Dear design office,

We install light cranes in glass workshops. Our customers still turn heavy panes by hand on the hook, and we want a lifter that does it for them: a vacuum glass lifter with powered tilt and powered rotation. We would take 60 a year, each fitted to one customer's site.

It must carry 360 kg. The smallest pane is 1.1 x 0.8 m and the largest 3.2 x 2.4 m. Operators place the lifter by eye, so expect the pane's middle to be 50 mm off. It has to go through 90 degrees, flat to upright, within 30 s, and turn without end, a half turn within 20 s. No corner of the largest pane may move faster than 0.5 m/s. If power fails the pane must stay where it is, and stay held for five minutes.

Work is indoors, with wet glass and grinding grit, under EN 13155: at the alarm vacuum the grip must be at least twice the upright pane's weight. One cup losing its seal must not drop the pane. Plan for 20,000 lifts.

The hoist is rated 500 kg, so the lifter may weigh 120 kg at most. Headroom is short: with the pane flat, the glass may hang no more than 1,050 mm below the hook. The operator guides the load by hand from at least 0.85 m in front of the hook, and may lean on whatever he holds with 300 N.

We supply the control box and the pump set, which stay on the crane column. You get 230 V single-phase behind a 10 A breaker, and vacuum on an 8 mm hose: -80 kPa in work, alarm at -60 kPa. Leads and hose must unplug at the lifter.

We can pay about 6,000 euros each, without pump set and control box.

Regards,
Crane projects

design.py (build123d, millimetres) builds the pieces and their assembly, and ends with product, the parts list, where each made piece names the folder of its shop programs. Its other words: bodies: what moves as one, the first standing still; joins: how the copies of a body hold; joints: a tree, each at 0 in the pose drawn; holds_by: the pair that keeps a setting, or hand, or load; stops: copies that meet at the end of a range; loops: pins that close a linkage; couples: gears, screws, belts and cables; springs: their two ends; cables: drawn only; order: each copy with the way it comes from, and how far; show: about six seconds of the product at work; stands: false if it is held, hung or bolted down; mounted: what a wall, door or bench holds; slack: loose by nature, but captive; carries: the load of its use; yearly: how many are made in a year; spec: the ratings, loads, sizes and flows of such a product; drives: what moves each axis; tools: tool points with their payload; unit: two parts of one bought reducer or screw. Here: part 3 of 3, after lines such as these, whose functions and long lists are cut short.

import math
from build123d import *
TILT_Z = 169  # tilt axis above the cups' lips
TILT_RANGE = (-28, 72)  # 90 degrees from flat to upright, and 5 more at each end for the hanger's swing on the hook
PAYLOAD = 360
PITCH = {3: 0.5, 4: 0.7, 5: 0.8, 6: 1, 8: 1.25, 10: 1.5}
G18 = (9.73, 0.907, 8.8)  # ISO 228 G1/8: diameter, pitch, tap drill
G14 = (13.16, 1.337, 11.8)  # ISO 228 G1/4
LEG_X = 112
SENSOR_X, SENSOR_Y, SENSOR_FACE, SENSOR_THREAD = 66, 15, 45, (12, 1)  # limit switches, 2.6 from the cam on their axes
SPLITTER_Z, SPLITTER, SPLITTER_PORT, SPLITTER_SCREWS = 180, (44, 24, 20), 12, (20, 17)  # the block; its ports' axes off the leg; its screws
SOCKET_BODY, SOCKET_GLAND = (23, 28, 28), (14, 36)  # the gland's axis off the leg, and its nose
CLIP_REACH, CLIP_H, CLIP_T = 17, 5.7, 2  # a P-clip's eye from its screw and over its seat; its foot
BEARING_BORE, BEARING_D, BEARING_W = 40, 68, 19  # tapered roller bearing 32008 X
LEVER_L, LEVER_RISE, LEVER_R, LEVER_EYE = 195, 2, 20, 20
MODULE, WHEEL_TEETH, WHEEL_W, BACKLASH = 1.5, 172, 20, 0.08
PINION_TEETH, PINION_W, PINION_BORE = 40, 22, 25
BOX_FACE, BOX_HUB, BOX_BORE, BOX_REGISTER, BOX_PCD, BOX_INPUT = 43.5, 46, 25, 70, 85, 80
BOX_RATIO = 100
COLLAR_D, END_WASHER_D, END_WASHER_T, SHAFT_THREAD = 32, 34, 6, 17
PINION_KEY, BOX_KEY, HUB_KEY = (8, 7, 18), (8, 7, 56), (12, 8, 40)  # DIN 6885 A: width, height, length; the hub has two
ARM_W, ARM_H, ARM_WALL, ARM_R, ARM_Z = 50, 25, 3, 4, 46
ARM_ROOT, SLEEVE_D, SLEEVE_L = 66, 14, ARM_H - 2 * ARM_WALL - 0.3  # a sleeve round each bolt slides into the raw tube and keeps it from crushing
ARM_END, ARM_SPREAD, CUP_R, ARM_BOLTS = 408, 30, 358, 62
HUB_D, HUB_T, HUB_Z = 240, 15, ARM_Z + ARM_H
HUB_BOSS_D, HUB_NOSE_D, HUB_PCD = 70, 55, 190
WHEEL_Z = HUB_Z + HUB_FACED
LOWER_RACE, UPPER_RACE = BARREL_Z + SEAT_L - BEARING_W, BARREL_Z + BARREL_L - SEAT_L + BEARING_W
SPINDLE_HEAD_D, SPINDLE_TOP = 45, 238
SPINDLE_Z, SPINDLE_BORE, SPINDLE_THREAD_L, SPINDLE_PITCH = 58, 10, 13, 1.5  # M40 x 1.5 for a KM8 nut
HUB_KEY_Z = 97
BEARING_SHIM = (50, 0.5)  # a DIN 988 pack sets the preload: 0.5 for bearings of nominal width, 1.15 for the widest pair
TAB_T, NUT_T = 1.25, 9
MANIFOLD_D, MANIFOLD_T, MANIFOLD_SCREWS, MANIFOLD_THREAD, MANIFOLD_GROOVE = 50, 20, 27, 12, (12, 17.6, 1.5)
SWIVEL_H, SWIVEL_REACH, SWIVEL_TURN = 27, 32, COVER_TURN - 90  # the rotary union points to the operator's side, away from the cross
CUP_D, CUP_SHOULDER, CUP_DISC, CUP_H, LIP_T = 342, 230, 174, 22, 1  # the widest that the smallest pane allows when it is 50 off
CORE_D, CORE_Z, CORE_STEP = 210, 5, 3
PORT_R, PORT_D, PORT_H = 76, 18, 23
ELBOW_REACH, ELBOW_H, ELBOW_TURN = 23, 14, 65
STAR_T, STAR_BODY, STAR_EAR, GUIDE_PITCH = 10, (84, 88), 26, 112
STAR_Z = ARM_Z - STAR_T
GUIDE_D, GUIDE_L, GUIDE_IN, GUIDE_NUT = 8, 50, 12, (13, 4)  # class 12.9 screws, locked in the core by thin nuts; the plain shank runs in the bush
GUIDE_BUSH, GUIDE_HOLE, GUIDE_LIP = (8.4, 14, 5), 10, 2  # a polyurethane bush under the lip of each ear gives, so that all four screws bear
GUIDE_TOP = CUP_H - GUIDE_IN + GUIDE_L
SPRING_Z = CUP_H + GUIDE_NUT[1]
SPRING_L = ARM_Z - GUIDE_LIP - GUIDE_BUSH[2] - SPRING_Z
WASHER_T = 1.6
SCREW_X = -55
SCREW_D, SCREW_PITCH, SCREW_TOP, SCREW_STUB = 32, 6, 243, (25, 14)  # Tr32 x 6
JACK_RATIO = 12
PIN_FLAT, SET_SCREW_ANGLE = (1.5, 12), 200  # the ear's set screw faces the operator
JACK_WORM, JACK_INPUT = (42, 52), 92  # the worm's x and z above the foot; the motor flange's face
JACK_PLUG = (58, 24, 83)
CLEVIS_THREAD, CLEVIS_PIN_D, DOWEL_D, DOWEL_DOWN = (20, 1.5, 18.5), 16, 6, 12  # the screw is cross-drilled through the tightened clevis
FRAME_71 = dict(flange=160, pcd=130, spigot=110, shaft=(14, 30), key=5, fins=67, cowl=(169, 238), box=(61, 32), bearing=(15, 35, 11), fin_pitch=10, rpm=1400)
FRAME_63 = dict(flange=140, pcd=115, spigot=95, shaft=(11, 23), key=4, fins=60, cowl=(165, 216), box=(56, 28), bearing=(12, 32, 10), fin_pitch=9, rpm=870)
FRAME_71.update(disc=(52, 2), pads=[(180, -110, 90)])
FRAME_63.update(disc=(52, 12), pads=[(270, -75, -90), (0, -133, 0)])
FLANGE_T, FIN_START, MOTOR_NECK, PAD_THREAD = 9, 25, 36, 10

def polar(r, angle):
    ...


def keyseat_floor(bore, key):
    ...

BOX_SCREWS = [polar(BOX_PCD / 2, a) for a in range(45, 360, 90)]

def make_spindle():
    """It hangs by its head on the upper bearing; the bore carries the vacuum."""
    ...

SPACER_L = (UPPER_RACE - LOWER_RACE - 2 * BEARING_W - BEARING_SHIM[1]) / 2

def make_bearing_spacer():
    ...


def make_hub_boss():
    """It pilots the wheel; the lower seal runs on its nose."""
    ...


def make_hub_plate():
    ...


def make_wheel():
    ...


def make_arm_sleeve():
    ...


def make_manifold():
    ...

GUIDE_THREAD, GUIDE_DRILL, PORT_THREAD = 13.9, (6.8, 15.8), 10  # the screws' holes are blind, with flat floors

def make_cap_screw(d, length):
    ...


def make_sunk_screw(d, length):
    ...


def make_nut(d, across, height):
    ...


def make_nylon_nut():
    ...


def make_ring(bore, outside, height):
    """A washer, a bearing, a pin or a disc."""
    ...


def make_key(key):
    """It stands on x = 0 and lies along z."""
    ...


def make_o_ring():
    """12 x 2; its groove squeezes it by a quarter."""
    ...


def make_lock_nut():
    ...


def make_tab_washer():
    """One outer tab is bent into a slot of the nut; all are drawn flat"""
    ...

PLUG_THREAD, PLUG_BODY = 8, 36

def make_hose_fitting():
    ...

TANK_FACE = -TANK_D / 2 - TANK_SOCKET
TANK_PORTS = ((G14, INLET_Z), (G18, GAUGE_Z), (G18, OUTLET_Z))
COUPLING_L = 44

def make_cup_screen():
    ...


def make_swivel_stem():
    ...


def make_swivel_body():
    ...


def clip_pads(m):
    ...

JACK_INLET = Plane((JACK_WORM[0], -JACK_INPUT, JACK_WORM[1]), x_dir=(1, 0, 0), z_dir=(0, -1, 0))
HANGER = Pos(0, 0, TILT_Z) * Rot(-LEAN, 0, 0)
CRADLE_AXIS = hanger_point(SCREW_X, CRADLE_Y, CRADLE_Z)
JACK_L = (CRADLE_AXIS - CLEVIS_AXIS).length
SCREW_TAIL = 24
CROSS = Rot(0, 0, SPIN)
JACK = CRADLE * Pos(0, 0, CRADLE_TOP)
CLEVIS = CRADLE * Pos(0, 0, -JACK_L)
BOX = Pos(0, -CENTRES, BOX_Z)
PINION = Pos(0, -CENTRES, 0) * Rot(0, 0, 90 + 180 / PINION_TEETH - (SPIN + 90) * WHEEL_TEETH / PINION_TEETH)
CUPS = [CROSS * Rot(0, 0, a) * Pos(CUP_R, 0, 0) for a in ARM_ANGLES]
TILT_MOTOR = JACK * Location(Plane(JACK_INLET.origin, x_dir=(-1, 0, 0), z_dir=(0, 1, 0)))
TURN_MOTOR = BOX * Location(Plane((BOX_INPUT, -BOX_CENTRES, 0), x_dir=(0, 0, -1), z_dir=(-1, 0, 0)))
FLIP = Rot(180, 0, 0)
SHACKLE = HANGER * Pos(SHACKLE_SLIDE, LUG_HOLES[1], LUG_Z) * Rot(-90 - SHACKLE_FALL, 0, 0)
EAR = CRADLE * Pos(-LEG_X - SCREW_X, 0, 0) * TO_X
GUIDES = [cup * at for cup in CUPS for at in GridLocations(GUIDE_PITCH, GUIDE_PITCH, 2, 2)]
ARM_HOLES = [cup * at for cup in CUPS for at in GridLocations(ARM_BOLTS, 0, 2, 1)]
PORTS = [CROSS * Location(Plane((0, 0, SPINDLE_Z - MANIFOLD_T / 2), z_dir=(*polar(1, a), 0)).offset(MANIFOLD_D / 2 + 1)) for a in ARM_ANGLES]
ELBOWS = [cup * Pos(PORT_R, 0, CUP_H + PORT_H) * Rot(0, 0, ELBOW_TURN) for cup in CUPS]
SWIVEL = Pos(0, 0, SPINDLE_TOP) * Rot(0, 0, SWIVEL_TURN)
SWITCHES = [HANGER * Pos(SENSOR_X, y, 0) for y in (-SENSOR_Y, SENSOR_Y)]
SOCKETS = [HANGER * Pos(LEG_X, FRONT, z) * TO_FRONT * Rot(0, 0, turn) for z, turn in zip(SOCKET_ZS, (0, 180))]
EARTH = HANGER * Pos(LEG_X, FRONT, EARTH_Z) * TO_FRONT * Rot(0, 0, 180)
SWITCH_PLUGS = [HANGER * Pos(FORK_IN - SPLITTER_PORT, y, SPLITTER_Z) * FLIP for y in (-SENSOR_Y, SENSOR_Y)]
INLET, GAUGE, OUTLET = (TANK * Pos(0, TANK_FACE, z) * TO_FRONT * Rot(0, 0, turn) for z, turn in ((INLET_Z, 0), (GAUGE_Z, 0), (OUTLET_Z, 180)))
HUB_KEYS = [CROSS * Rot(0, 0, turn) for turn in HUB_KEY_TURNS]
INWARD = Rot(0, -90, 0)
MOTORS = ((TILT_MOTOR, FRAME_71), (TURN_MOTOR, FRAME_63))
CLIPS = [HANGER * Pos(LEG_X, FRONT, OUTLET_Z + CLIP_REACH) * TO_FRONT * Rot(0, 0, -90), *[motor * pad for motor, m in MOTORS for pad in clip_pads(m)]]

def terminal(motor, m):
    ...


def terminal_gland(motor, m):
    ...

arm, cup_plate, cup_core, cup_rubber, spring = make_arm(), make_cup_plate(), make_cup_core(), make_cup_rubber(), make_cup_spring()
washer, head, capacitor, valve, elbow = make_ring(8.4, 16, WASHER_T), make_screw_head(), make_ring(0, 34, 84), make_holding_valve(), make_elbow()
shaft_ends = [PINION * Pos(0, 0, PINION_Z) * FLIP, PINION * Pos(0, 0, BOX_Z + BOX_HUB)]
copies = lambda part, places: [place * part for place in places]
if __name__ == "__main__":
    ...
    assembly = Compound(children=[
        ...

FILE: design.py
        *copies(make_sunk_screw(8, 20), [p * Pos(0, 0, END_WASHER_T - 0.04) for p in shaft_ends]),  # End screw
        SWIVEL * make_swivel_body(),  # Swivel body-1

        CROSS * Pos(0, 0, SPINDLE_TOP) * make_swivel_stem(),  # Swivel stem-1
        CROSS * Pos(0, 0, SPINDLE_Z) * make_spindle(),  # Spindle-1
        *copies(make_bearing_spacer(), [Pos(0, 0, z) for z in (UPPER_RACE - BEARING_W - SPACER_L, LOWER_RACE + BEARING_W)]),  # Bearing spacer
        Pos(0, 0, LOWER_RACE + BEARING_W + SPACER_L) * make_ring(BEARING_BORE, *BEARING_SHIM),  # Bearing shim-1
        *copies(make_key(HUB_KEY), [p * Pos(keyseat_floor(BEARING_BORE, HUB_KEY), 0, HUB_KEY_Z) for p in HUB_KEYS]),  # Hub key
        CROSS * Pos(0, 0, HUB_Z) * make_hub_boss(),  # Hub boss-1
        CROSS * Pos(0, 0, HUB_Z) * make_hub_plate(),  # Hub plate-1
        *copies(arm, [cup * Pos(0, 0, ARM_Z + ARM_H / 2) for cup in CUPS]),  # Arm
        CROSS * Pos(0, 0, WHEEL_Z) * make_wheel(),  # Wheel-1
        *copies(make_cap_screw(8, 25), [CROSS * Pos(0, 0, HUB_Z) * at * FLIP for at in PolarLocations(HUB_PCD / 2, 6)]),  # Wheel screw
        CROSS * Pos(0, 0, HUB_Z - TAB_T) * make_tab_washer(),  # Tab washer-1
        CROSS * Pos(0, 0, HUB_Z - TAB_T - NUT_T) * make_lock_nut(),  # Lock nut-1
        CROSS * Pos(0, 0, SPINDLE_Z) * make_manifold(),  # Manifold-1
        Pos(0, 0, SPINDLE_Z - MANIFOLD_GROOVE[2] / 2) * make_o_ring(),  # Manifold O-ring-1
        *copies(make_cap_screw(5, 30), [CROSS * Pos(0, y, SPINDLE_Z - MANIFOLD_T) * FLIP for y in (-MANIFOLD_SCREWS / 2, MANIFOLD_SCREWS / 2)]),  # Manifold screw
        *copies(make_hose_fitting(), PORTS),  # Hose fitting
        *copies(cup_plate, [cup * Pos(0, 0, STAR_Z) for cup in CUPS]),  # Cup plate
        *copies(make_arm_sleeve(), [p * Pos(0, 0, ARM_Z + ARM_WALL) for p in ARM_HOLES]),  # Arm sleeve
        *copies(make_cap_screw(8, 50), [p * Pos(0, 0, STAR_Z - WASHER_T) * FLIP for p in ARM_HOLES]),  # Arm bolt
        *copies(washer, [p * Pos(0, 0, z) for z in (STAR_Z - WASHER_T, HUB_Z) for p in ARM_HOLES]),  # Arm washer
        *copies(make_nylon_nut(), [p * Pos(0, 0, HUB_Z + WASHER_T) for p in ARM_HOLES]),  # Arm nut
        *copies(washer, [p * Pos(0, 0, ARM_Z) for p in GUIDES]),  # Guide washer
        *copies(make_ring(GUIDE_BUSH[0], GUIDE_BUSH[1] + 0.1, GUIDE_BUSH[2]), [p * Pos(0, 0, SPRING_Z + SPRING_L) for p in GUIDES]),  # Guide bush
        *copies(spring, [p * Pos(0, 0, SPRING_Z) for p in GUIDES]),  # Cup spring

        *copies(cup_core, CUPS),  # Cup core
        *copies(cup_rubber, CUPS),  # Cup rubber
        *copies(make_nut(GUIDE_D, *GUIDE_NUT), [p * Pos(0, 0, CUP_H) for p in GUIDES]),  # Guide nut
        *copies(make_cap_screw(GUIDE_D, GUIDE_L), [p * Pos(0, 0, GUIDE_TOP) for p in GUIDES]),  # Guide screw
        *copies(valve, [cup * Pos(PORT_R, 0, CUP_H) for cup in CUPS]),  # Cup port
        *copies(elbow, ELBOWS),  # Cup elbow
        *copies(make_cup_screen(), [cup * Pos(PORT_R, 0, CORE_Z) for cup in CUPS]),  # Cup screen
    ])


# ---------------------------------------------------------------- product

def n(name, last=1, first=1):
    """The names of a piece's copies."""
    return [f"{name}-{k}" for k in range(first, last + 1)]


def at(place, x=0, y=0, z=0):
    return [round(v, 3) for v in (place * Pos(x, y, z)).position]


def way(place, x, y, z):
    return [round(v, 5) for v in (Rot(*place.orientation) * Pos(Vector(x, y, z).normalized())).position]


def via(body, place, point, heading):
    return [body, at(place, *point), way(place, *heading)]


def put(copies, heading=None, travel=None):
    copies = [copies] if isinstance(copies, str) else copies
    step = {"put": [c if c[0] == "@" or c.rpartition("-")[2].isdigit() else c + "-1" for c in copies]}
    return {**step, "from": list(heading), "travel": travel} if heading else step


def joined(kind, first, *others):
    return [[first, other, kind] for other in others]


def made(name, material, finish, **more):
    return {name: {"folder": name.lower().replace(" ", "_"), "material": material, "finish": finish, **more}}


def unit(title, parts):
    """The parts of one bought unit: finish, material, grams and, where it has them, threads."""
    return {name: {"bought": title, "finish": p[0], "material": p[1], "grams": p[2], **({"threads": p[3]} if len(p) > 3 else {})} for name, p in parts.items()}


def bought(name, title, *facts):
    return unit(title, {name: facts})


def thread(male, d, pitch, start, end):
    return {"male": male, "d": d, "pitch": pitch, "from": list(start), "to": list(end)}


def along_z(male, size, start, end):
    return [thread(male, size[0], size[1], (0, 0, start), (0, 0, end))]


def flange_threads(place, m):
    return [thread(False, 8, PITCH[8], at(place, *polar(m["pcd"] / 2, a)), at(place, *polar(m["pcd"] / 2, a), -10)) for a in range(45, 360, 90)]


def motor_pieces(name, title, m, scale, flywheel=0):
    parts = {"frame": ("aluminium", "aluminium", 1700), "stator": ("dark grey steel", "steel", 2600), "winding": ("copper", "copper", 420), "rotor": ("steel", "steel", 1700),
             "bearing": ("steel", "steel", 45), "cowl": ("#b3b4b6 paint", "steel", 300), "tie rod": ("brass", "steel", 22)}
    box = {"terminal box": (BLACK, "ABS", 70), "lid": (BLACK, "ABS", 70), "gland": (BLACK, "PA6", 8), "terminal board": ("white plastic", "bakelite", 35),
           "capacitor": ("white plastic", "PP", 80), "screw head": ("zinc steel", "steel", 0.5)}
    parts = {k: (finish, material, round(grams * scale) + (flywheel if k == "rotor" else 0)) for k, (finish, material, grams) in parts.items()}
    parts["frame"] += ([thread(False, 5, PITCH[5], at(pad), at(pad, z=-PAD_THREAD)) for pad in clip_pads(m)],)
    return unit(title, {f"{name} {k}": p for k, p in {**parts, **box}.items()})


def motor_case(name):
    counts = {"frame": 1, "stator": 1, "winding": 2, "bearing": 2, "cowl": 1, "tie rod": 4, "terminal box": 1, "lid": 1, "gland": 1, "terminal board": 1, "capacitor": 2, "screw head": 8}
    return [c for part, count in counts.items() for c in n(f"{name} {part}", count)]


def motor_bolts(motor, first):
    """Each goes in from the side, behind the flange, and is tightened with an open spanner."""
    return [{"put": [f"Motor bolt-{first + i}"], "path": [[20.5 * v for v in way(motor, *NZ)], [60 * v for v in way(motor, *side)]]} for i, side in enumerate((X, NX, NX, X))]


def through_clip(body, k, side):
    """A lead on its way through that clip, along its y or against it."""
    return [via(body, CLIPS[k], (CLIP_REACH, y * side, CLIP_H), (0, side, 0)) for y in (-6, 6)]


def clip_steps(k):
    return [put(f"{name}-{k + 1}", way(CLIPS[k], *Z), 15) for name in ("Cable clip", "Clip screw")]


def cup_parts(k):
    return [f"{name}-{k}" for name in ("Cup core", "Cup rubber", "Cup port", "Cup elbow", "Cup screen")] + n("Guide screw", 4 * k, 4 * k - 3) + n("Guide nut", 4 * k, 4 * k - 3)


PAINT, OLIVE, BLACK = "#a2a6af paint", "#3b4027 paint", "#2c2d31 plastic"
S355, CRMO, ALU = "structural steel S355", "alloy steel 42CrMo4", "aluminium 6061-T6"
WORLD = Location()
X, NX, Y, NY, Z, NZ = (1, 0, 0), (-1, 0, 0), (0, 1, 0), (0, -1, 0), (0, 0, 1), (0, 0, -1)
LEG_UP, LEG_DOWN, LEG_FRONT, LEG_BACK = (way(HANGER, *d) for d in (Z, NZ, NY, Y))
JACK_UP, JACK_DOWN, JACK_FRONT, JACK_BACK = (way(JACK, *d) for d in (Z, NZ, NY, Y))
JACK_CASE = ["Jack housing-1", "Jack cover-1", "Jack guide-1", *n("Jack thrust bearing", 2), "Jack input bearing-1", "Jack end bearing-1", "Jack grease plug-1"]
BOX_CASE = ["Worm box housing-1", *n("Worm box output bearing", 2), *n("Worm box seal", 2), "Worm box input bearing-1", "Worm box end bearing-1", "Worm box end cap-1", "Worm box oil plug-1"]
CUP_NUMBERS = range(1, 5)
CUP_PLAY = (round(ARM_Z + WASHER_T - GUIDE_TOP, 1), round(STAR_Z - CUP_H - WASHER_T - 8, 1))  # hanging on the screws' heads; pressed up to the arm bolts
VALVE_THREADS = along_z(True, G14, 0, -8) + along_z(False, G18, PORT_H, PORT_H - 9)


def jack_length(tilt):
    y, z = polar(LEVER_L, LEVER_RISE + tilt)
    return (CRADLE_AXIS - Vector(SCREW_X, y, TILT_Z + z)).length


# Tilt: the motor's 2.5 N m x 12 x 0.65 on the nut gives 6.7 kN in the screw, and 830 N m on the shortest arm, 125 mm; the pane upright asks 670 N m. The stroke of 299 mm takes 26 s.
#   Some 1.5 degrees past either limit switch steel meets steel, with the screw still right through its nut: the cam's horn on the switch bracket, or the clevis on the cradle plate.
# On the hook: by the rear hole a pane of up to 180 kg hangs plumb, and the rated one at 87 degrees, from where 150 N on the handle plumb it; by the front hole the empty cups hang level.
# Rotation: 0.12 kW at 870 rpm through 100:1 gives 55 N m at the hollow shaft and 225 N m after the spur pair, at 2 rpm; a pane gripped 50 off its middle asks 180 N m.
#   The motor's flywheel softens each start and stop, and keeps a pane of 480 kg m2 from jamming the worm. The hub's two keys bear 90 MPa at the rated torque.
# The screw's lead angle is 3.8 degrees and the worm box is 100:1, so both axes stay where they stop.
# Grip: at -80 kPa each cup pulls with 6.6 kN; at a friction of 0.5 the four hold 3.7 times the upright pane, and 2.8 times at the alarm's -60 kPa.
STROKE = (JACK_L - jack_length(TILT_RANGE[0]), JACK_L - jack_length(TILT_RANGE[1]))
TILT_SPEED = (TILT_RANGE[1] - TILT_RANGE[0]) / ((STROKE[1] - STROKE[0]) / (FRAME_71["rpm"] / 60 / JACK_RATIO * SCREW_PITCH))
TURN_SPEED = FRAME_63["rpm"] * 6 / BOX_RATIO * PINION_TEETH / WHEEL_TEETH
TILT_GLAND, TURN_GLAND = (terminal_gland(*motor) for motor in MOTORS)
HOSE_Z = ARM_Z + ARM_H / 2

product = {
    "name": "Motorized vacuum glass lifter, 360 kg",
    "yearly": 60,
    "pieces": {
        **{k: v for name in ("Left leg", "Right leg", "Top bar", "Lug", "Pivot boss", "Cheek", "Cheek web", "Shelf", "Switch bracket", "Pivot pin", "Pivot cap", "Handle plate", "Boom", "Post",
                             "Post plug", "Rung", "Cradle plate", "Cradle ear", "Barrel", "Trunnion", "Lever", "Limit cam", "Gear deck", "Deck rib", "Jacking bar", "Hub boss", "Hub plate", "Arm")
           for k, v in made(name, S355, PAINT).items()},
        **made("Barrel cover", S355, "zinc steel"),
        **made("Swivel stay", S355, "zinc steel"),
        **made("Cup plate", S355, "zinc steel"),
        **made("Clevis", S355, "zinc steel"),
        **made("End washer", S355, "zinc steel"),
        **made("Arm sleeve", S355, "zinc steel"),
        **made("Pinion guard", "PA12", BLACK),
        **{k: v for name in ("Pivot bush", "Cheek bush", "Lever bush") for k, v in made(name, "phosphor bronze", "bronze").items()},
        **made("Cradle pin", CRMO, PAINT),
        **made("Clevis pin", CRMO, "steel"),
        **made("Pinion", CRMO, "blackened steel"),
        **made("Pinion shaft", CRMO, "steel"),
        **made("Wheel", "steel C45", "blackened steel"),
        **made("Spindle", CRMO, "steel"),
        **made("Bearing spacer", "steel C45", "steel"),
        **made("Manifold", ALU, "aluminium"),
        **made("Cup core", ALU, "aluminium"),
        **made("Cup rubber", "rubber NBR", "#2e3034 rubber"),
        **made("Cup spring", "spring steel", "blackened steel"),
        **{name: {"bought": size, "finish": "blackened steel"} for name, size in {
            "Handle screw": "ISO4762 M6x16", "Jack bolt": "ISO4762 M10x30", "Wheel screw": "ISO4762 M8x25", "Cradle set screw": "ISO4026 M8x12", "Guide screw": "ISO4762 M8x50"}.items()},
        **{name: {"bought": size} for name, size in {
            "Socket screw": "ISO4762 M3x10", "Switch nut": "ISO4035 M12x1", "Splitter screw": "ISO4762 M4x25", "Tank screw": "ISO4762 M6x10", "Jack washer": "ISO7089 M10",
            "Clevis clip": "DIN6799 12", "Motor bolt": "ISO4017 M8x20", "Cover screw": "ISO7380 M4x10", "Deck washer": "ISO7089 M8",
            "Deck bolt": "ISO4017 M8x25", "Jacking bolt": "ISO4017 M8x45", "Jacking nut": "ISO4035 M8", "Guard washer": "ISO7089 M5", "Guard screw": "ISO4762 M5x16", "Earth screw": "ISO4762 M5x8",
            "Clip screw": "ISO4762 M5x10", "End screw": "ISO10642 M8x20", "Manifold O-ring": "ORING 12x2", "Manifold screw": "ISO4762 M5x30",
            "Arm bolt": "ISO4762 M8x50", "Arm washer": "ISO7089 M8", "Arm nut": "ISO7040 M8", "Guide washer": "ISO7089 M8", "Guide nut": "ISO4035 M8"}.items()},
        "Cap screw": {"bought": "ISO10642 M5x12", "finish": "zinc steel"},
        **bought("Guide bush", "polyurethane bush 8.4 x 14 x 5, 90 Shore A", BLACK, "TPU", 0.6),
        **bought("Side shim", "shim rings DIN 988 30 x 42, a pack of 2 mm", "steel", "steel", 11),
        **bought("Bearing shim", "shim rings DIN 988 40 x 50, a pack of 0.5 mm", "steel", "steel", 3),
        **bought("Spring pin", "slotted spring pin ISO 8752 6 x 32", "blackened steel", "steel", 4),
        **bought("Earth washer", "serrated lock washer DIN 6798 A 5.3", "zinc steel", "steel", 0.3),
        **bought("Earth lug", "crimp ring terminal M5 for 1.5 mm2", "zinc", "copper", 1),
        **bought("Limit switch", "inductive proximity switch M12 x 1, 4 mm, PNP, normally open, 24 V 200 mA", "chrome", "brass", 30, along_z(True, SENSOR_THREAD, 42, 0)),
        **bought("Switch plug", "keyed M12 plug, moulded on a limit switch's lead", BLACK, "PA6", 10, along_z(True, SENSOR_THREAD, 0, -PLUG_THREAD)),
        **bought("Switch splitter", "keyed M12 splitter, two sockets to one plug, 24 V 4 A, IP67", BLACK, "PA6", 30,
                 [thread(False, *SENSOR_THREAD, (x, 0, SPLITTER_PORT), (x, PLUG_THREAD + 2, SPLITTER_PORT)) for x in (-SENSOR_Y, SENSOR_Y)]),
        **bought("Socket", "coded connector, 7 pins and a leading earth, 400 V 10 A, in a sealed surface housing with gland, IP65", "aluminium", "aluminium", 75),
        **bought("Vacuum tank", "vacuum reserve tank 0.75 l, 70 x 230, with foot and ports G1/4 and 2 x G1/8, -1 to 2 bar", PAINT, "steel", 850,
                 [thread(False, *size[:2], (0, TANK_FACE, z), (0, TANK_FACE + PORT_THREAD, z)) for size, z in TANK_PORTS]),
        **bought("Inlet valve", "vacuum non-return valve for the tank, R1/4 to G1/8, opened by 0.3 bar of blow-off", "chrome", "brass", 40, VALVE_THREADS),
        **bought("Vacuum coupling", "quick-release coupling R1/8 without shut-off, with plug for 8 mm hose, to -100 kPa", "chrome", "brass", 45, along_z(True, G18, 0, -7)),
        **bought("Vacuum gauge", "vacuum gauge 50 mm, -1 to 1.5 bar, red above -60 kPa, R1/8 at the back", "chrome", "steel", 80, along_z(True, G18, 0, -8)),
        **bought("Tank elbow", "push-in swivel elbow R1/8 for 8 mm hose", BLACK, "PBT-GF30", 6, along_z(True, G18, 0, -6)),
        **bought("Cable clip", "P-clip 9 mm", "zinc steel", "steel", 6),
        **unit("bow shackle with 20 mm screw pin, 3.25 t", {"Shackle bow": ("zinc steel", "steel", 750), "Shackle pin": ("#b0302c paint", "steel", 240)}),
        **unit("tapered roller bearing 32008 X, 40 x 68 x 19", {"Bearing cup": ("steel", "steel", 100), "Bearing cone": ("steel", "steel", 170)}),
        **bought("Lower seal", "lip seal NBR 55 x 68 x 8", "black rubber", "rubber NBR", 15),
        **bought("Upper seal", "lip seal NBR 45 x 68 x 8", "black rubber", "rubber NBR", 17),
        **bought("Pinion key", "parallel key DIN 6885 A 8 x 7 x 18", "steel", "steel", 7),
        **bought("Output key", "parallel key DIN 6885 A 8 x 7 x 56", "steel", "steel", 24),
        **bought("Hub key", "parallel key DIN 6885 A 12 x 8 x 40", "steel", "steel", 28),
        **bought("Tab washer", "tab washer MB8", "steel", "steel", 12),
        **bought("Lock nut", "lock nut KM8, M40 x 1.5", "steel", "steel", 85, along_z(False, (BEARING_BORE, SPINDLE_PITCH), 0, NUT_T)),
        **unit("rotary union, push-in elbow R1/4 for 8 mm hose, to -100 kPa", {"Swivel stem": ("chrome", "brass", 22, along_z(True, G14, 0, -9)), "Swivel body": ("chrome", "brass", 14)}),
        **bought("Hose fitting", "push-in fitting R1/8 for 8 mm hose", "chrome", "brass", 12, along_z(True, G18, 0, -7)),
        **bought("Cup port", "vacuum non-return valve R1/4 to G1/8, 18 x 23, opened by 0.3 bar of blow-off", "chrome", "brass", 40, VALVE_THREADS),
        **bought("Cup elbow", "push-in elbow R1/8 for 8 mm hose", BLACK, "PBT-GF30", 6, along_z(True, G18, 0, -6)),
        **bought("Cup screen", "perforated strainer disc 16 x 2", "brass", "brass", 3),
        **unit("screw jack 20 kN: worm reducer 12:1 with travelling lead screw Tr32 x 6 and IEC 71 B5 flange", {
            "Jack housing": (OLIVE, "cast iron", 5200, flange_threads(Location(JACK_INLET), FRAME_71) + [thread(False, 10, 1, JACK_PLUG, at(Pos(JACK_PLUG), z=-10))]),
            "Jack cover": (OLIVE, "cast iron", 750), "Jack guide": ("#55585a paint", "steel", 270),
            "Jack wheel": ("bronze", "bronze", 700), "Jack thrust bearing": ("steel", "steel", 120), "Jack worm": ("steel", "steel", 300), "Jack input bearing": ("steel", "steel", 80),
            "Jack end bearing": ("steel", "steel", 65), "Jack grease plug": ("zinc steel", "steel", 9, along_z(True, (10, 1), 0, -8)),
            "Jack screw": ("#7a4636 steel", "steel", 2400, along_z(True, CLEVIS_THREAD, 0, -SCREW_TAIL))}),
        **unit("worm gearbox NMRV 050, 100:1, IEC 63 B5 flange", {
            "Worm box housing": ("#b9bcc0 paint", "aluminium", 1650, flange_threads(BOX.inverse() * TURN_MOTOR * FLIP, FRAME_63)
                                 + [thread(False, 8, PITCH[8], (x, y, -BOX_FACE), (x, y, 14 - BOX_FACE)) for x, y in BOX_SCREWS]),
            "Worm box wheel": ("bronze", "bronze", 900), "Worm box worm": ("steel", "steel", 400), "Worm box output bearing": ("steel", "steel", 190), "Worm box seal": ("black rubber", "rubber NBR", 15),
            "Worm box input bearing": ("steel", "steel", 115), "Worm box end bearing": ("steel", "steel", 105), "Worm box end cap": (BLACK, "rubber NBR", 15), "Worm box oil plug": ("zinc steel", "steel", 9)}),
        **motor_pieces("Tilt motor", "single-phase induction motor IEC 71 B5, 230 V 370 W, 1400 rpm, two capacitors with bleed resistors, thermal cut-out", FRAME_71, 1),
        **motor_pieces("Turn motor", "single-phase induction motor IEC 63 B5, 230 V 120 W, 870 rpm, flywheel fan, two capacitors with bleed resistors, thermal cut-out", FRAME_63, 0.62, 730),
    },
    "bodies": {
        "hanger": ["Left leg-1"],
        "shackle": ["Shackle bow-1", "Shackle pin-1"],
        "head": ["Barrel-1", *n("Trunnion", 2), "Lever-1", "Limit cam-1", "Gear deck-1", "Deck rib-1", "Jacking bar-1", *n("Pivot bush", 2), "Lever bush-1", *n("Bearing cup", 2), "Lower seal-1", "Upper seal-1",
                 "Barrel cover-1", *n("Cover screw", 4), *BOX_CASE, *n("Deck washer", 4), *n("Deck bolt", 4), *n("Jacking bolt", 2), *n("Jacking nut", 2), "Pinion guard-1",
                 *n("Guard washer", 2), *n("Guard screw", 2), *n("Cable clip", 4, 3), *n("Clip screw", 4, 3), "Swivel stay-1", "Swivel body-1", *motor_case("Turn motor"), *n("Motor bolt", 8, 5)],
        "cross": ["Spindle-1", *n("Bearing cone", 2), *n("Bearing spacer", 2), "Bearing shim-1", "Swivel stem-1", *n("Hub key", 2), "Hub boss-1", "Hub plate-1", *n("Arm", 4), "Wheel-1", *n("Wheel screw", 6), "Tab washer-1",
                  "Lock nut-1", "Manifold-1", "Manifold O-ring-1", *n("Manifold screw", 2), *n("Hose fitting", 4), *n("Cup plate", 4), *n("Arm sleeve", 8), *n("Arm bolt", 8), *n("Arm washer", 16), *n("Arm nut", 8),
                  *n("Guide washer", 16), *n("Guide bush", 16), *n("Cup spring", 16)],
        **{f"cup {k}": cup_parts(k) for k in CUP_NUMBERS},
        "pinion": ["Pinion-1", "Pinion shaft-1", "Pinion key-1", "Output key-1", *n("End washer", 2), *n("End screw", 2), "Worm box wheel-1"],
        "turn rotor": ["Turn motor rotor-1", "Worm box worm-1"],
        "cradle": ["Cradle plate-1", "Cradle ear-1", "Cradle pin-1", "Cradle set screw-1", *JACK_CASE, *n("Jack washer", 4), *n("Jack bolt", 4), *motor_case("Tilt motor"), *n("Motor bolt", 4),
                   "Cable clip-2", "Clip screw-2"],
        "jack screw": ["Jack screw-1", "Clevis-1", "Spring pin-1", "Clevis pin-1", "Clevis clip-1"],
        "jack nut": ["Jack wheel-1"],
        "tilt rotor": ["Tilt motor rotor-1", "Jack worm-1"],
    },
    # The weldments are bored, faced and painted after welding, with fits, gear seats, threads and the earth point masked. All cut edges are deburred.
    # Screws without a lock nut, lock washer or tab go in with medium threadlocker, and pipe threads with sealant; the shackle's pin is wired.
    # Welds are MIG. Mitres, bosses and both sides of the cradle ear have groove welds, dressed flush. The trunnions get a fillet of throat 4 all round, which is inspected before
    #   lever and cam go on; these are welded from outboard only, the lever in its bevel under a fillet of throat 6. The lug has throat 6, the rest 3 to 4. No bead is drawn
    "joins": [
        *joined("weld", "Top bar-1", "Left leg-1", "Right leg-1", "Lug-1"),
        *joined("weld", "Left leg-1", "Pivot boss-1", *n("Cheek", 2), "Cheek web-1", "Shelf-1"),
        *joined("weld", "Right leg-1", "Pivot boss-2", "Switch bracket-1"),
        *[j for k in (1, 2) for j in [
            *joined("weld", f"Boom-{k}", f"Handle plate-{k}", f"Post-{k}", *n("Rung", 2)), *joined("weld", f"Post-{k}", f"Post plug-{k}", *n("Rung", 4, 3)),
            *joined("weld", f"Pivot pin-{k}", f"Pivot cap-{k}"), *joined("weld", "Barrel-1", f"Trunnion-{k}"),
            *joined("press", f"Cheek-{k}", f"Cheek bush-{k}"), *joined("press", f"Trunnion-{k}", f"Pivot bush-{k}"),
            *joined("press", "Barrel-1", f"Bearing cup-{k}")]],
        *joined("press", "Spindle-1", "Bearing cone-2"),
        *joined("weld", "Trunnion-1", "Lever-1"),
        *joined("weld", "Trunnion-2", "Limit cam-1"),
        *joined("weld", "Gear deck-1", "Barrel-1", "Deck rib-1", "Jacking bar-1"),
        *joined("weld", "Cradle plate-1", "Cradle ear-1"),
        *joined("weld", "Hub plate-1", "Hub boss-1", *n("Arm", 4)),
        *joined("press", "Barrel-1", "Lower seal-1", "Upper seal-1"),
        *joined("press", "Lever-1", "Lever bush-1"),
        *joined("press", "Clevis-1", "Spring pin-1"),
        *joined("snap", "Clevis pin-1", "Clevis clip-1"),
        *[j for k in CUP_NUMBERS for j in joined("press", f"Cup plate-{k}", *n("Guide bush", 4 * k, 4 * k - 3))],
        *[j for k in CUP_NUMBERS for j in [*joined("overmould", f"Cup rubber-{k}", f"Cup core-{k}"), *joined("snap", f"Cup rubber-{k}", f"Cup screen-{k}")]],
    ],
    "joints": [
        {"name": "tilt", "type": "hinge", "on": "hanger", "moves": "head", "at": [0, 0, TILT_Z], "axis": X, "range": TILT_RANGE},
        {"name": "rotation", "type": "hinge", "on": "head", "moves": "cross", "at": [0, 0, TILT_Z], "axis": Z},
        {"name": "suspension", "type": "hinge", "on": "hanger", "moves": "shackle", "at": at(SHACKLE), "axis": X, "slack": True},
        {"name": "cradle", "type": "hinge", "on": "hanger", "moves": "cradle", "at": at(EAR), "axis": X},
        {"name": "jack stroke", "type": "slide", "on": "cradle", "moves": "jack screw", "at": at(JACK), "axis": JACK_UP, "range": [math.floor(STROKE[0]), math.ceil(STROKE[1])]},
        {"name": "jack nut", "type": "hinge", "on": "cradle", "moves": "jack nut", "at": at(JACK, z=JACK_WORM[1]), "axis": JACK_UP},
        {"name": "tilt rotor", "type": "hinge", "on": "cradle", "moves": "tilt rotor", "at": at(TILT_MOTOR), "axis": JACK_BACK},
        {"name": "pinion", "type": "hinge", "on": "head", "moves": "pinion", "at": at(BOX), "axis": Z},
        {"name": "turn rotor", "type": "hinge", "on": "head", "moves": "turn rotor", "at": at(TURN_MOTOR), "axis": X},
        *[{"name": f"cup {k}", "type": "slide", "on": "cross", "moves": f"cup {k}", "at": at(CUPS[k - 1], z=STAR_Z + STAR_T / 2), "axis": Z, "range": CUP_PLAY, "holds_by": "load"} for k in CUP_NUMBERS],
    ],
    "loops": [{"between": ["jack screw", "head"], "at": at(CLEVIS), "axis": X}],
    "couples": [
        {"follows": "jack nut", "drive": "jack stroke", "ratio": -360 / SCREW_PITCH, "between": ["Jack wheel-1", "Jack screw-1"], "unit": True},
        {"follows": "tilt rotor", "drive": "jack nut", "ratio": JACK_RATIO, "between": ["Jack worm-1", "Jack wheel-1"], "unit": True},
        {"follows": "pinion", "drive": "rotation", "ratio": -WHEEL_TEETH / PINION_TEETH, "between": ["Pinion-1", "Wheel-1"]},
        {"follows": "turn rotor", "drive": "pinion", "ratio": BOX_RATIO, "between": ["Worm box worm-1", "Worm box wheel-1"], "unit": True},
    ],
    "stops": [*[{"joint": f"cup {i // 4 + 1}", "at": CUP_PLAY[0], "between": [f"Guide screw-{i + 1}", f"Guide washer-{i + 1}"]} for i in range(len(GUIDES))],
              *[{"joint": f"cup {i // 2 + 1}", "at": CUP_PLAY[1], "between": [f"Cup core-{i // 2 + 1}", f"Arm bolt-{i + 1}"]} for i in range(len(ARM_HOLES))]],
    "springs": [{"copy": f"Cup spring-{i + 1}", "from": [f"cup {i // 4 + 1}", at(p, z=SPRING_Z)], "to": ["cross", at(p, z=SPRING_Z + SPRING_L)]} for i, p in enumerate(GUIDES)],
    "drives": [
        {"joint": "tilt", "by": ["Tilt motor stator-1", "Tilt motor rotor-1"], "rated": 830, "peak": 1400, "speed": round(TILT_SPEED, 1)},
        {"joint": "rotation", "by": ["Turn motor stator-1", "Turn motor rotor-1"], "rated": 225, "peak": 380, "speed": round(TURN_SPEED, 1)},
    ],
    "tools": [{"on": "Hub plate-1", "at": [0, 0, 0], "payload_kg": PAYLOAD}],
    # Electrics. The control box (30 mA RCD, breaker, fused 24 V supply, relay logic, no circuit board) and the pump set are separate units; their leads plug on to the right leg.
    #   230 V 50 Hz, 10 A breaker -> line contactor K0 -> reversing contactors K1/K2 with overload relay -> upper socket -> tilt motor, 2.7 A, 12 A starting (5 x 1 mm2)
    #   the same rail -> reversing contactors K3/K4 with overload relay -> lower socket -> turn motor, 1.2 A, 4 A starting (5 x 1 mm2). A timer keeps each motor off for 1.5 s before it reverses.
    #   24 V DC, 1 A -> M12 splitter -> both limit switches (3 x 0.34 mm2). Their outputs hold in K1 and K2 while they see the cam, so a broken lead stops the tilt.
    #   A switch that drops also drops K0, against a welded contactor. After the timer K0 pulls in again through the mirror contacts of K1 and K2,
    #   which show both open: so the pane can be turned at either end of the tilt, and a welded contactor keeps K0 out.
    #   earth: each socket's leading pin -> the green-yellow core of its motor's lead, which earths cradle or head; the lower one also -> the earth screw on the right leg (1.5 mm2).
    #   Bleed resistors take the capacitors under 60 V within 1 s. There are no brakes and no encoders.
    #   The pendant's buttons act only while held; its emergency stop drops all five contactors and leaves the vacuum on.
    # Vacuum: coupling -> inlet valve -> tank with its gauge -> hose -> rotary union -> spindle -> manifold -> a hose inside each arm -> elbow -> holding valve -> screen -> cup.
    #   If the mains or the trailing hose fails the tank keeps it; if a hose on the lifter or one lip fails, each sound cup's own valve does, and three cups hold 2.8 times the upright pane.
    #   Two buttons together release the pane, by 0.3 bar of blow-off. The last five entries are the hoses, 8 x 5.5 polyurethane, drawn solid
    # Every loop lies on the operator's side, away from the cross, and is clipped at its ends: 260 of hose over the tilt, where 205 are needed, and a turn of hose at each cup
    #   for its 17 of travel. The turn motor's lead has 190 from its socket to the first of two clips on the motor's frame
    "cables": [
        {"d": 8.5, "finish": "black rubber", "through": [
            *[via("hanger", SOCKETS[0], (0, y, SOCKET_GLAND[0]), Y) for y in (4, SOCKET_GLAND[1])], via("hanger", HANGER, (LEG_X - 2, -82, 232), NY),
            via("cradle", TILT_MOTOR, (-112, -55, -30), (0.15, 0.1, -1)), *through_clip("cradle", 1, -1), via("cradle", TILT_MOTOR, (-74, 30, -174), (0.2, 1, -0.4)),
            via("cradle", TILT_MOTOR, (-30, 78, -180), (1, 0.4, 0.1)), via("cradle", TILT_GLAND, (0, 0, 20), NZ), via("cradle", TILT_GLAND, (0, 0, -10), NZ), via("cradle", terminal(*MOTORS[0]), (0, 24, -56), Z)]},
        {"d": 8.5, "finish": "black rubber", "through": [
            *[via("hanger", SOCKETS[1], (0, y, SOCKET_GLAND[0]), Y) for y in (4, SOCKET_GLAND[1])], via("hanger", HANGER, (80, -73, -50), (-0.25, -1, -0.5)),
            *through_clip("head", 2, 1), via("head", WORLD, (202, -141, 155), (0.2, -0.6, -1)), *through_clip("head", 3, 1), via("head", TURN_MOTOR, (30, 78, -173), (-1, 0.1, 0)),
            via("head", TURN_GLAND, (0, 0, 20), NZ), via("head", TURN_GLAND, (0, 0, -10), NZ), via("head", terminal(*MOTORS[1]), (0, 24, -56), Z)]},
        *[{"d": 4, "finish": "black rubber", "through": [via("hanger", plug, (0, 0, PLUG_BODY), Z), via("hanger", switch, (0, 0, SENSOR_FACE + 50), NZ)]} for plug, switch in zip(SWITCH_PLUGS, SWITCHES)],
        {"d": 3, "finish": "green plastic", "through": [
            *[via("hanger", SOCKETS[1], (0, -y, SOCKET_GLAND[0]), NY) for y in (7, 17)], *[via("hanger", EARTH, (0, y, 2.9), NY) for y in (18, 9)]]},
        {"d": 8, "finish": "black plastic", "through": [
            *[via("hanger", OUTLET, (x, 0, ELBOW_H), X) for x in (ELBOW_REACH - 14, ELBOW_REACH)], *through_clip("hanger", 0, -1), via("hanger", HANGER, (80, -76, 133), (0.5, -1, 0.6)),
            via("hanger", HANGER, (113, -120, 96), (-0.3, 0.1, -1)), *[via("head", SWIVEL, (x, 0, SWIVEL_H), NX) for x in (SWIVEL_REACH, SWIVEL_REACH - 14)]]},
        *[{"d": 8, "finish": "black plastic", "through": [
            via("cross", port, (0, 0, 6), Z), via("cross", port, (0, 0, 18), Z), via("cross", cup, (ARM_ROOT - CUP_R + 6, 0, ARM_Z + 9), (1, 0, 0.2)),
            via("cross", cup, (ARM_ROOT - CUP_R + 60, -8, HOSE_Z), (1, -0.1, 0)), via("cross", cup, (-ARM_BOLTS / 2, -14, HOSE_Z), X), via("cross", cup, (ARM_END - CUP_R, -14, HOSE_Z), X),
            via(f"cup {k}", cup, (PORT_R + 33, -16, HOSE_Z), X), via(f"cup {k}", cup, (PORT_R + 60, 11, HOSE_Z), Y), via(f"cup {k}", cup, (PORT_R + 34, 37, HOSE_Z), NX),
            via(f"cup {k}", elbow, (ELBOW_REACH, 0, ELBOW_H), NX), via(f"cup {k}", elbow, (ELBOW_REACH - 14, 0, ELBOW_H), NX)]} for k, port, cup, elbow in zip(CUP_NUMBERS, PORTS, CUPS, ELBOWS)],
    ],
    "order": [
        {"group": "hanger", "steps": [
            put("Top bar"), put("Left leg", NX, 60), put("Right leg", X, 60), put("Lug", LEG_UP, 60), put("Pivot boss-1", NX, 60), put("Pivot boss-2", X, 60),
            put("Cheek web", LEG_FRONT, 20), put("Cheek-2", LEG_FRONT, 20), put("Cheek-1", LEG_FRONT, 20), put("Shelf", NX, 20), put("Switch bracket", NX, 20)]},

        put("@hanger"),
        {"put": ["Cheek bush-1"], "path": [[15, 0, 0], [80 * v for v in LEG_FRONT]]},
        {"put": ["Cheek bush-2"], "path": [[-15, 0, 0], [80 * v for v in LEG_FRONT]]},
        put(n("Limit switch", 2), LEG_UP, 40), put(n("Switch nut", 2), LEG_UP, 30), put(n("Switch nut", 4, 3), LEG_DOWN, 30),
        put("Switch splitter", NX, 20), put(n("Splitter screw", 2), NX, 30), put(n("Switch plug", 2), LEG_DOWN, 12),
        put([*n("Socket", 2), "Earth washer"], LEG_FRONT, 20), put("Earth lug", LEG_FRONT, 10), put([*n("Socket screw", 4), "Earth screw"], LEG_FRONT, 45), *clip_steps(0),
        {"group": "head", "steps": [
            put("Barrel"), put("Trunnion-1", NX, 20), put("Trunnion-2", X, 20), put("Gear deck", NY, 30), put("Deck rib", NZ, 10), put("Jacking bar", NY, 20), put("Lever", Y, 30), put("Limit cam", X, 30),
            put("Pivot bush-1", NX, 40), put("Pivot bush-2", X, 40), put("Lever bush", NX, 20),
            put("Bearing cup-2", Z, 35), put("Bearing cup-1", NZ, 35),
            {"group": "spindle", "steps": [put("Spindle"), put("Bearing cone-2", NZ, 170)]},
            # The shims are chosen with a sleeve in the hub's place, before keys and seals go in; the lower cone and spacer draw off by hand for each trial.
            put("@spindle", Z, 185), put("Bearing spacer-1", NZ, 150), put("Bearing shim", NZ, 120), put("Bearing spacer-2", NZ, 120), put("Bearing cone-1", NZ, 85),
            *[{"put": [f"Hub key-{k + 1}"], "path": [[6 * v for v in way(key, *X)], [0, 0, -65]]} for k, key in enumerate(HUB_KEYS)],
            put("Lower seal", NZ, 65), put("Upper seal", Z, 20), put("Barrel cover", Z, 15), put("Swivel stay", Z, 15), put(n("Cover screw", 4), Z, 15),
            put(n("Jacking bolt", 2), NY, 45), put(n("Jacking nut", 2), Y, 30),
            put([*BOX_CASE, "Worm box wheel", "Worm box worm"], Z, 20), put(n("Deck washer", 4), NZ, 10), put(n("Deck bolt", 4), NZ, 30),
            {"group": "pinion", "steps": [put("Pinion shaft"), put(["Pinion key", "Output key"], way(PINION, *X), 15), put("Pinion", NZ, 30), put("End washer-1", NZ, 10), put("End screw-1", NZ, 25)]},
            put("@pinion", NZ, 110), put("End washer-2", Z, 10), put("End screw-2", Z, 25),
            {"group": "cross", "steps": [
                put("Hub plate"), put("Hub boss", Z, 20), put(n("Arm", 4), NZ, 10), put("Wheel", Z, 45), put(n("Wheel screw", 6), NZ, 30),
                *[put(f"Arm sleeve-{i + 1}", way(hole, *X), 100) for i, hole in enumerate(ARM_HOLES)],
                put(n("Cup plate", 4), NZ, 10), put(n("Guide bush", 16), NZ, 15), put(n("Arm washer", 8), NZ, 10), put(n("Arm bolt", 8), NZ, 55), put(n("Arm washer", 16, 9), Z, 20), put(n("Arm nut", 8), Z, 20),
                *[step for k in CUP_NUMBERS for step in (
                    {"group": f"cup {k}", "steps": [put(f"Cup core-{k}"), put(f"Cup rubber-{k}", NZ, 30), put(f"Cup screen-{k}", NZ, 10), put(f"Cup port-{k}", Z, 15),
                                                    put(f"Cup elbow-{k}", Z, 15), put(n("Guide nut", 4 * k, 4 * k - 3), Z, 10), put(n("Cup spring", 4 * k, 4 * k - 3), Z, 10)]},
                    put(f"@cup {k}", NZ, 50))],
                put(n("Guide washer", 16), Z, 40), put(n("Guide screw", 16), Z, 70)]},
            put("@cross", NZ, 80), put("Tab washer", NZ, 20), put("Lock nut", NZ, 20),
            {"put": ["Pinion guard-1"], "path": [[0, 0, -6], [0, -100, 0]]}, put(n("Guard washer", 2), NZ, 10), put(n("Guard screw", 2), NZ, 20),
            {"group": "manifold", "steps": [put("Manifold"), put("Manifold O-ring", Z, 10), *[put(f"Hose fitting-{k}", way(port, *Z), 15) for k, port in zip(CUP_NUMBERS, PORTS)]]},
            put("@manifold", NZ, 20), put(n("Manifold screw", 2), NZ, 35), put(["Swivel stem", "Swivel body"], Z, 15),
            put([*motor_case("Turn motor"), "Turn motor rotor"], X, 35), *motor_bolts(TURN_MOTOR, 5), *clip_steps(2), *clip_steps(3)]},
        put("@head", LEG_DOWN, 150), put(n("Side shim", 2), LEG_FRONT, 65),
        *[step for k, side in ((1, NX), (2, X)) for step in (
            {"group": f"pivot {k}", "steps": [put(f"Pivot cap-{k}"), put(f"Pivot pin-{k}", [-v for v in side], 10)]}, put(f"@pivot {k}", side, 90), put(n("Cap screw", 4 * k, 4 * k - 3), side, 15))],
        put("Vacuum tank", X, 20), put(n("Tank screw", 2), X, 15), put(["Inlet valve", "Tank elbow"], LEG_FRONT, 15), put(["Vacuum coupling", "Vacuum gauge"], LEG_FRONT, 15),
        {"group": "jack", "steps": [
            put("Cradle plate"), put("Cradle ear", JACK_DOWN, 10), put([*JACK_CASE, "Jack wheel", "Jack worm", "Jack screw"], JACK_UP, 310), put(n("Jack washer", 4), JACK_UP, 10),
            put(n("Jack bolt", 4), JACK_UP, 35), put("Clevis", JACK_DOWN, 30), put("Spring pin", X, 40)]},
        put("@jack", JACK_UP, 70), put("Cradle pin", NX, 55), put("Cradle set screw", way(EAR, *polar(1, SET_SCREW_ANGLE), 0), 20),
        put("Clevis pin", X, 45), put("Clevis clip", way(CLEVIS * INWARD, *NX), 20),
        put([*motor_case("Tilt motor"), "Tilt motor rotor"], JACK_FRONT, 35), *motor_bolts(TILT_MOTOR, 1), *clip_steps(1),
        {"group": "handle", "steps": [
            *[{"group": f"side {k}", "steps": [put(f"Boom-{k}"), put(f"Handle plate-{k}", LEG_BACK, 10), put(f"Post-{k}", LEG_DOWN, 30), put(f"Post plug-{k}", LEG_DOWN, 10)]} for k in (1, 2)],
            put("@side 1"), put(n("Rung", 4), X, 20), put("@side 2", X, 20)]},
        put("@handle", LEG_FRONT, 20), put(n("Handle screw", 8), LEG_FRONT, 25),
        put("Shackle bow", LEG_BACK, 130), put("Shackle pin", X, 80),
    ],
    "show": [{"move": {"suspension": 115}, "seconds": 0.8}, {"move": {"tilt": TILT_RANGE[0]}, "seconds": 0.8}, {"move": {"tilt": TILT_RANGE[1]}, "seconds": 2},
             {"move": {"rotation": 180}, "seconds": 2}, {"move": {"tilt": 0, "rotation": 0}, "seconds": 1.6}],
    "carries": [{"on": n("Cup core", 4), "newtons": round(9.81 * PAYLOAD)}],
    "stands": False,
    "mounted": ["Lug-1"],
    "spec": {"grams": 95000, "volts": 230, "watts": 490,
             "loads": [{"on": "Rung-4", "newtons": 300, "way": LEG_DOWN}, {"joint": "tilt", "newton_metres": 670}, {"joint": "rotation", "newton_metres": 180}],
             "flows": [{"of": "air", "bar": 0.8, "in": at(INLET, z=PORT_H + COUPLING_L - 3), "out": at(OUTLET, ELBOW_REACH - 3, 0, ELBOW_H), "bore": 4},
                       {"of": "air", "bar": 0.8, "in": at(SWIVEL, SWIVEL_REACH - 3, 0, SWIVEL_H), "out": at(PORTS[0], z=17), "bore": 4},
                       {"of": "air", "bar": 0.8, "in": at(CUPS[0], PORT_R, 0, CORE_Z - 1), "out": at(ELBOWS[0], ELBOW_REACH - 3, 0, ELBOW_H), "bore": 1.5}]},
}
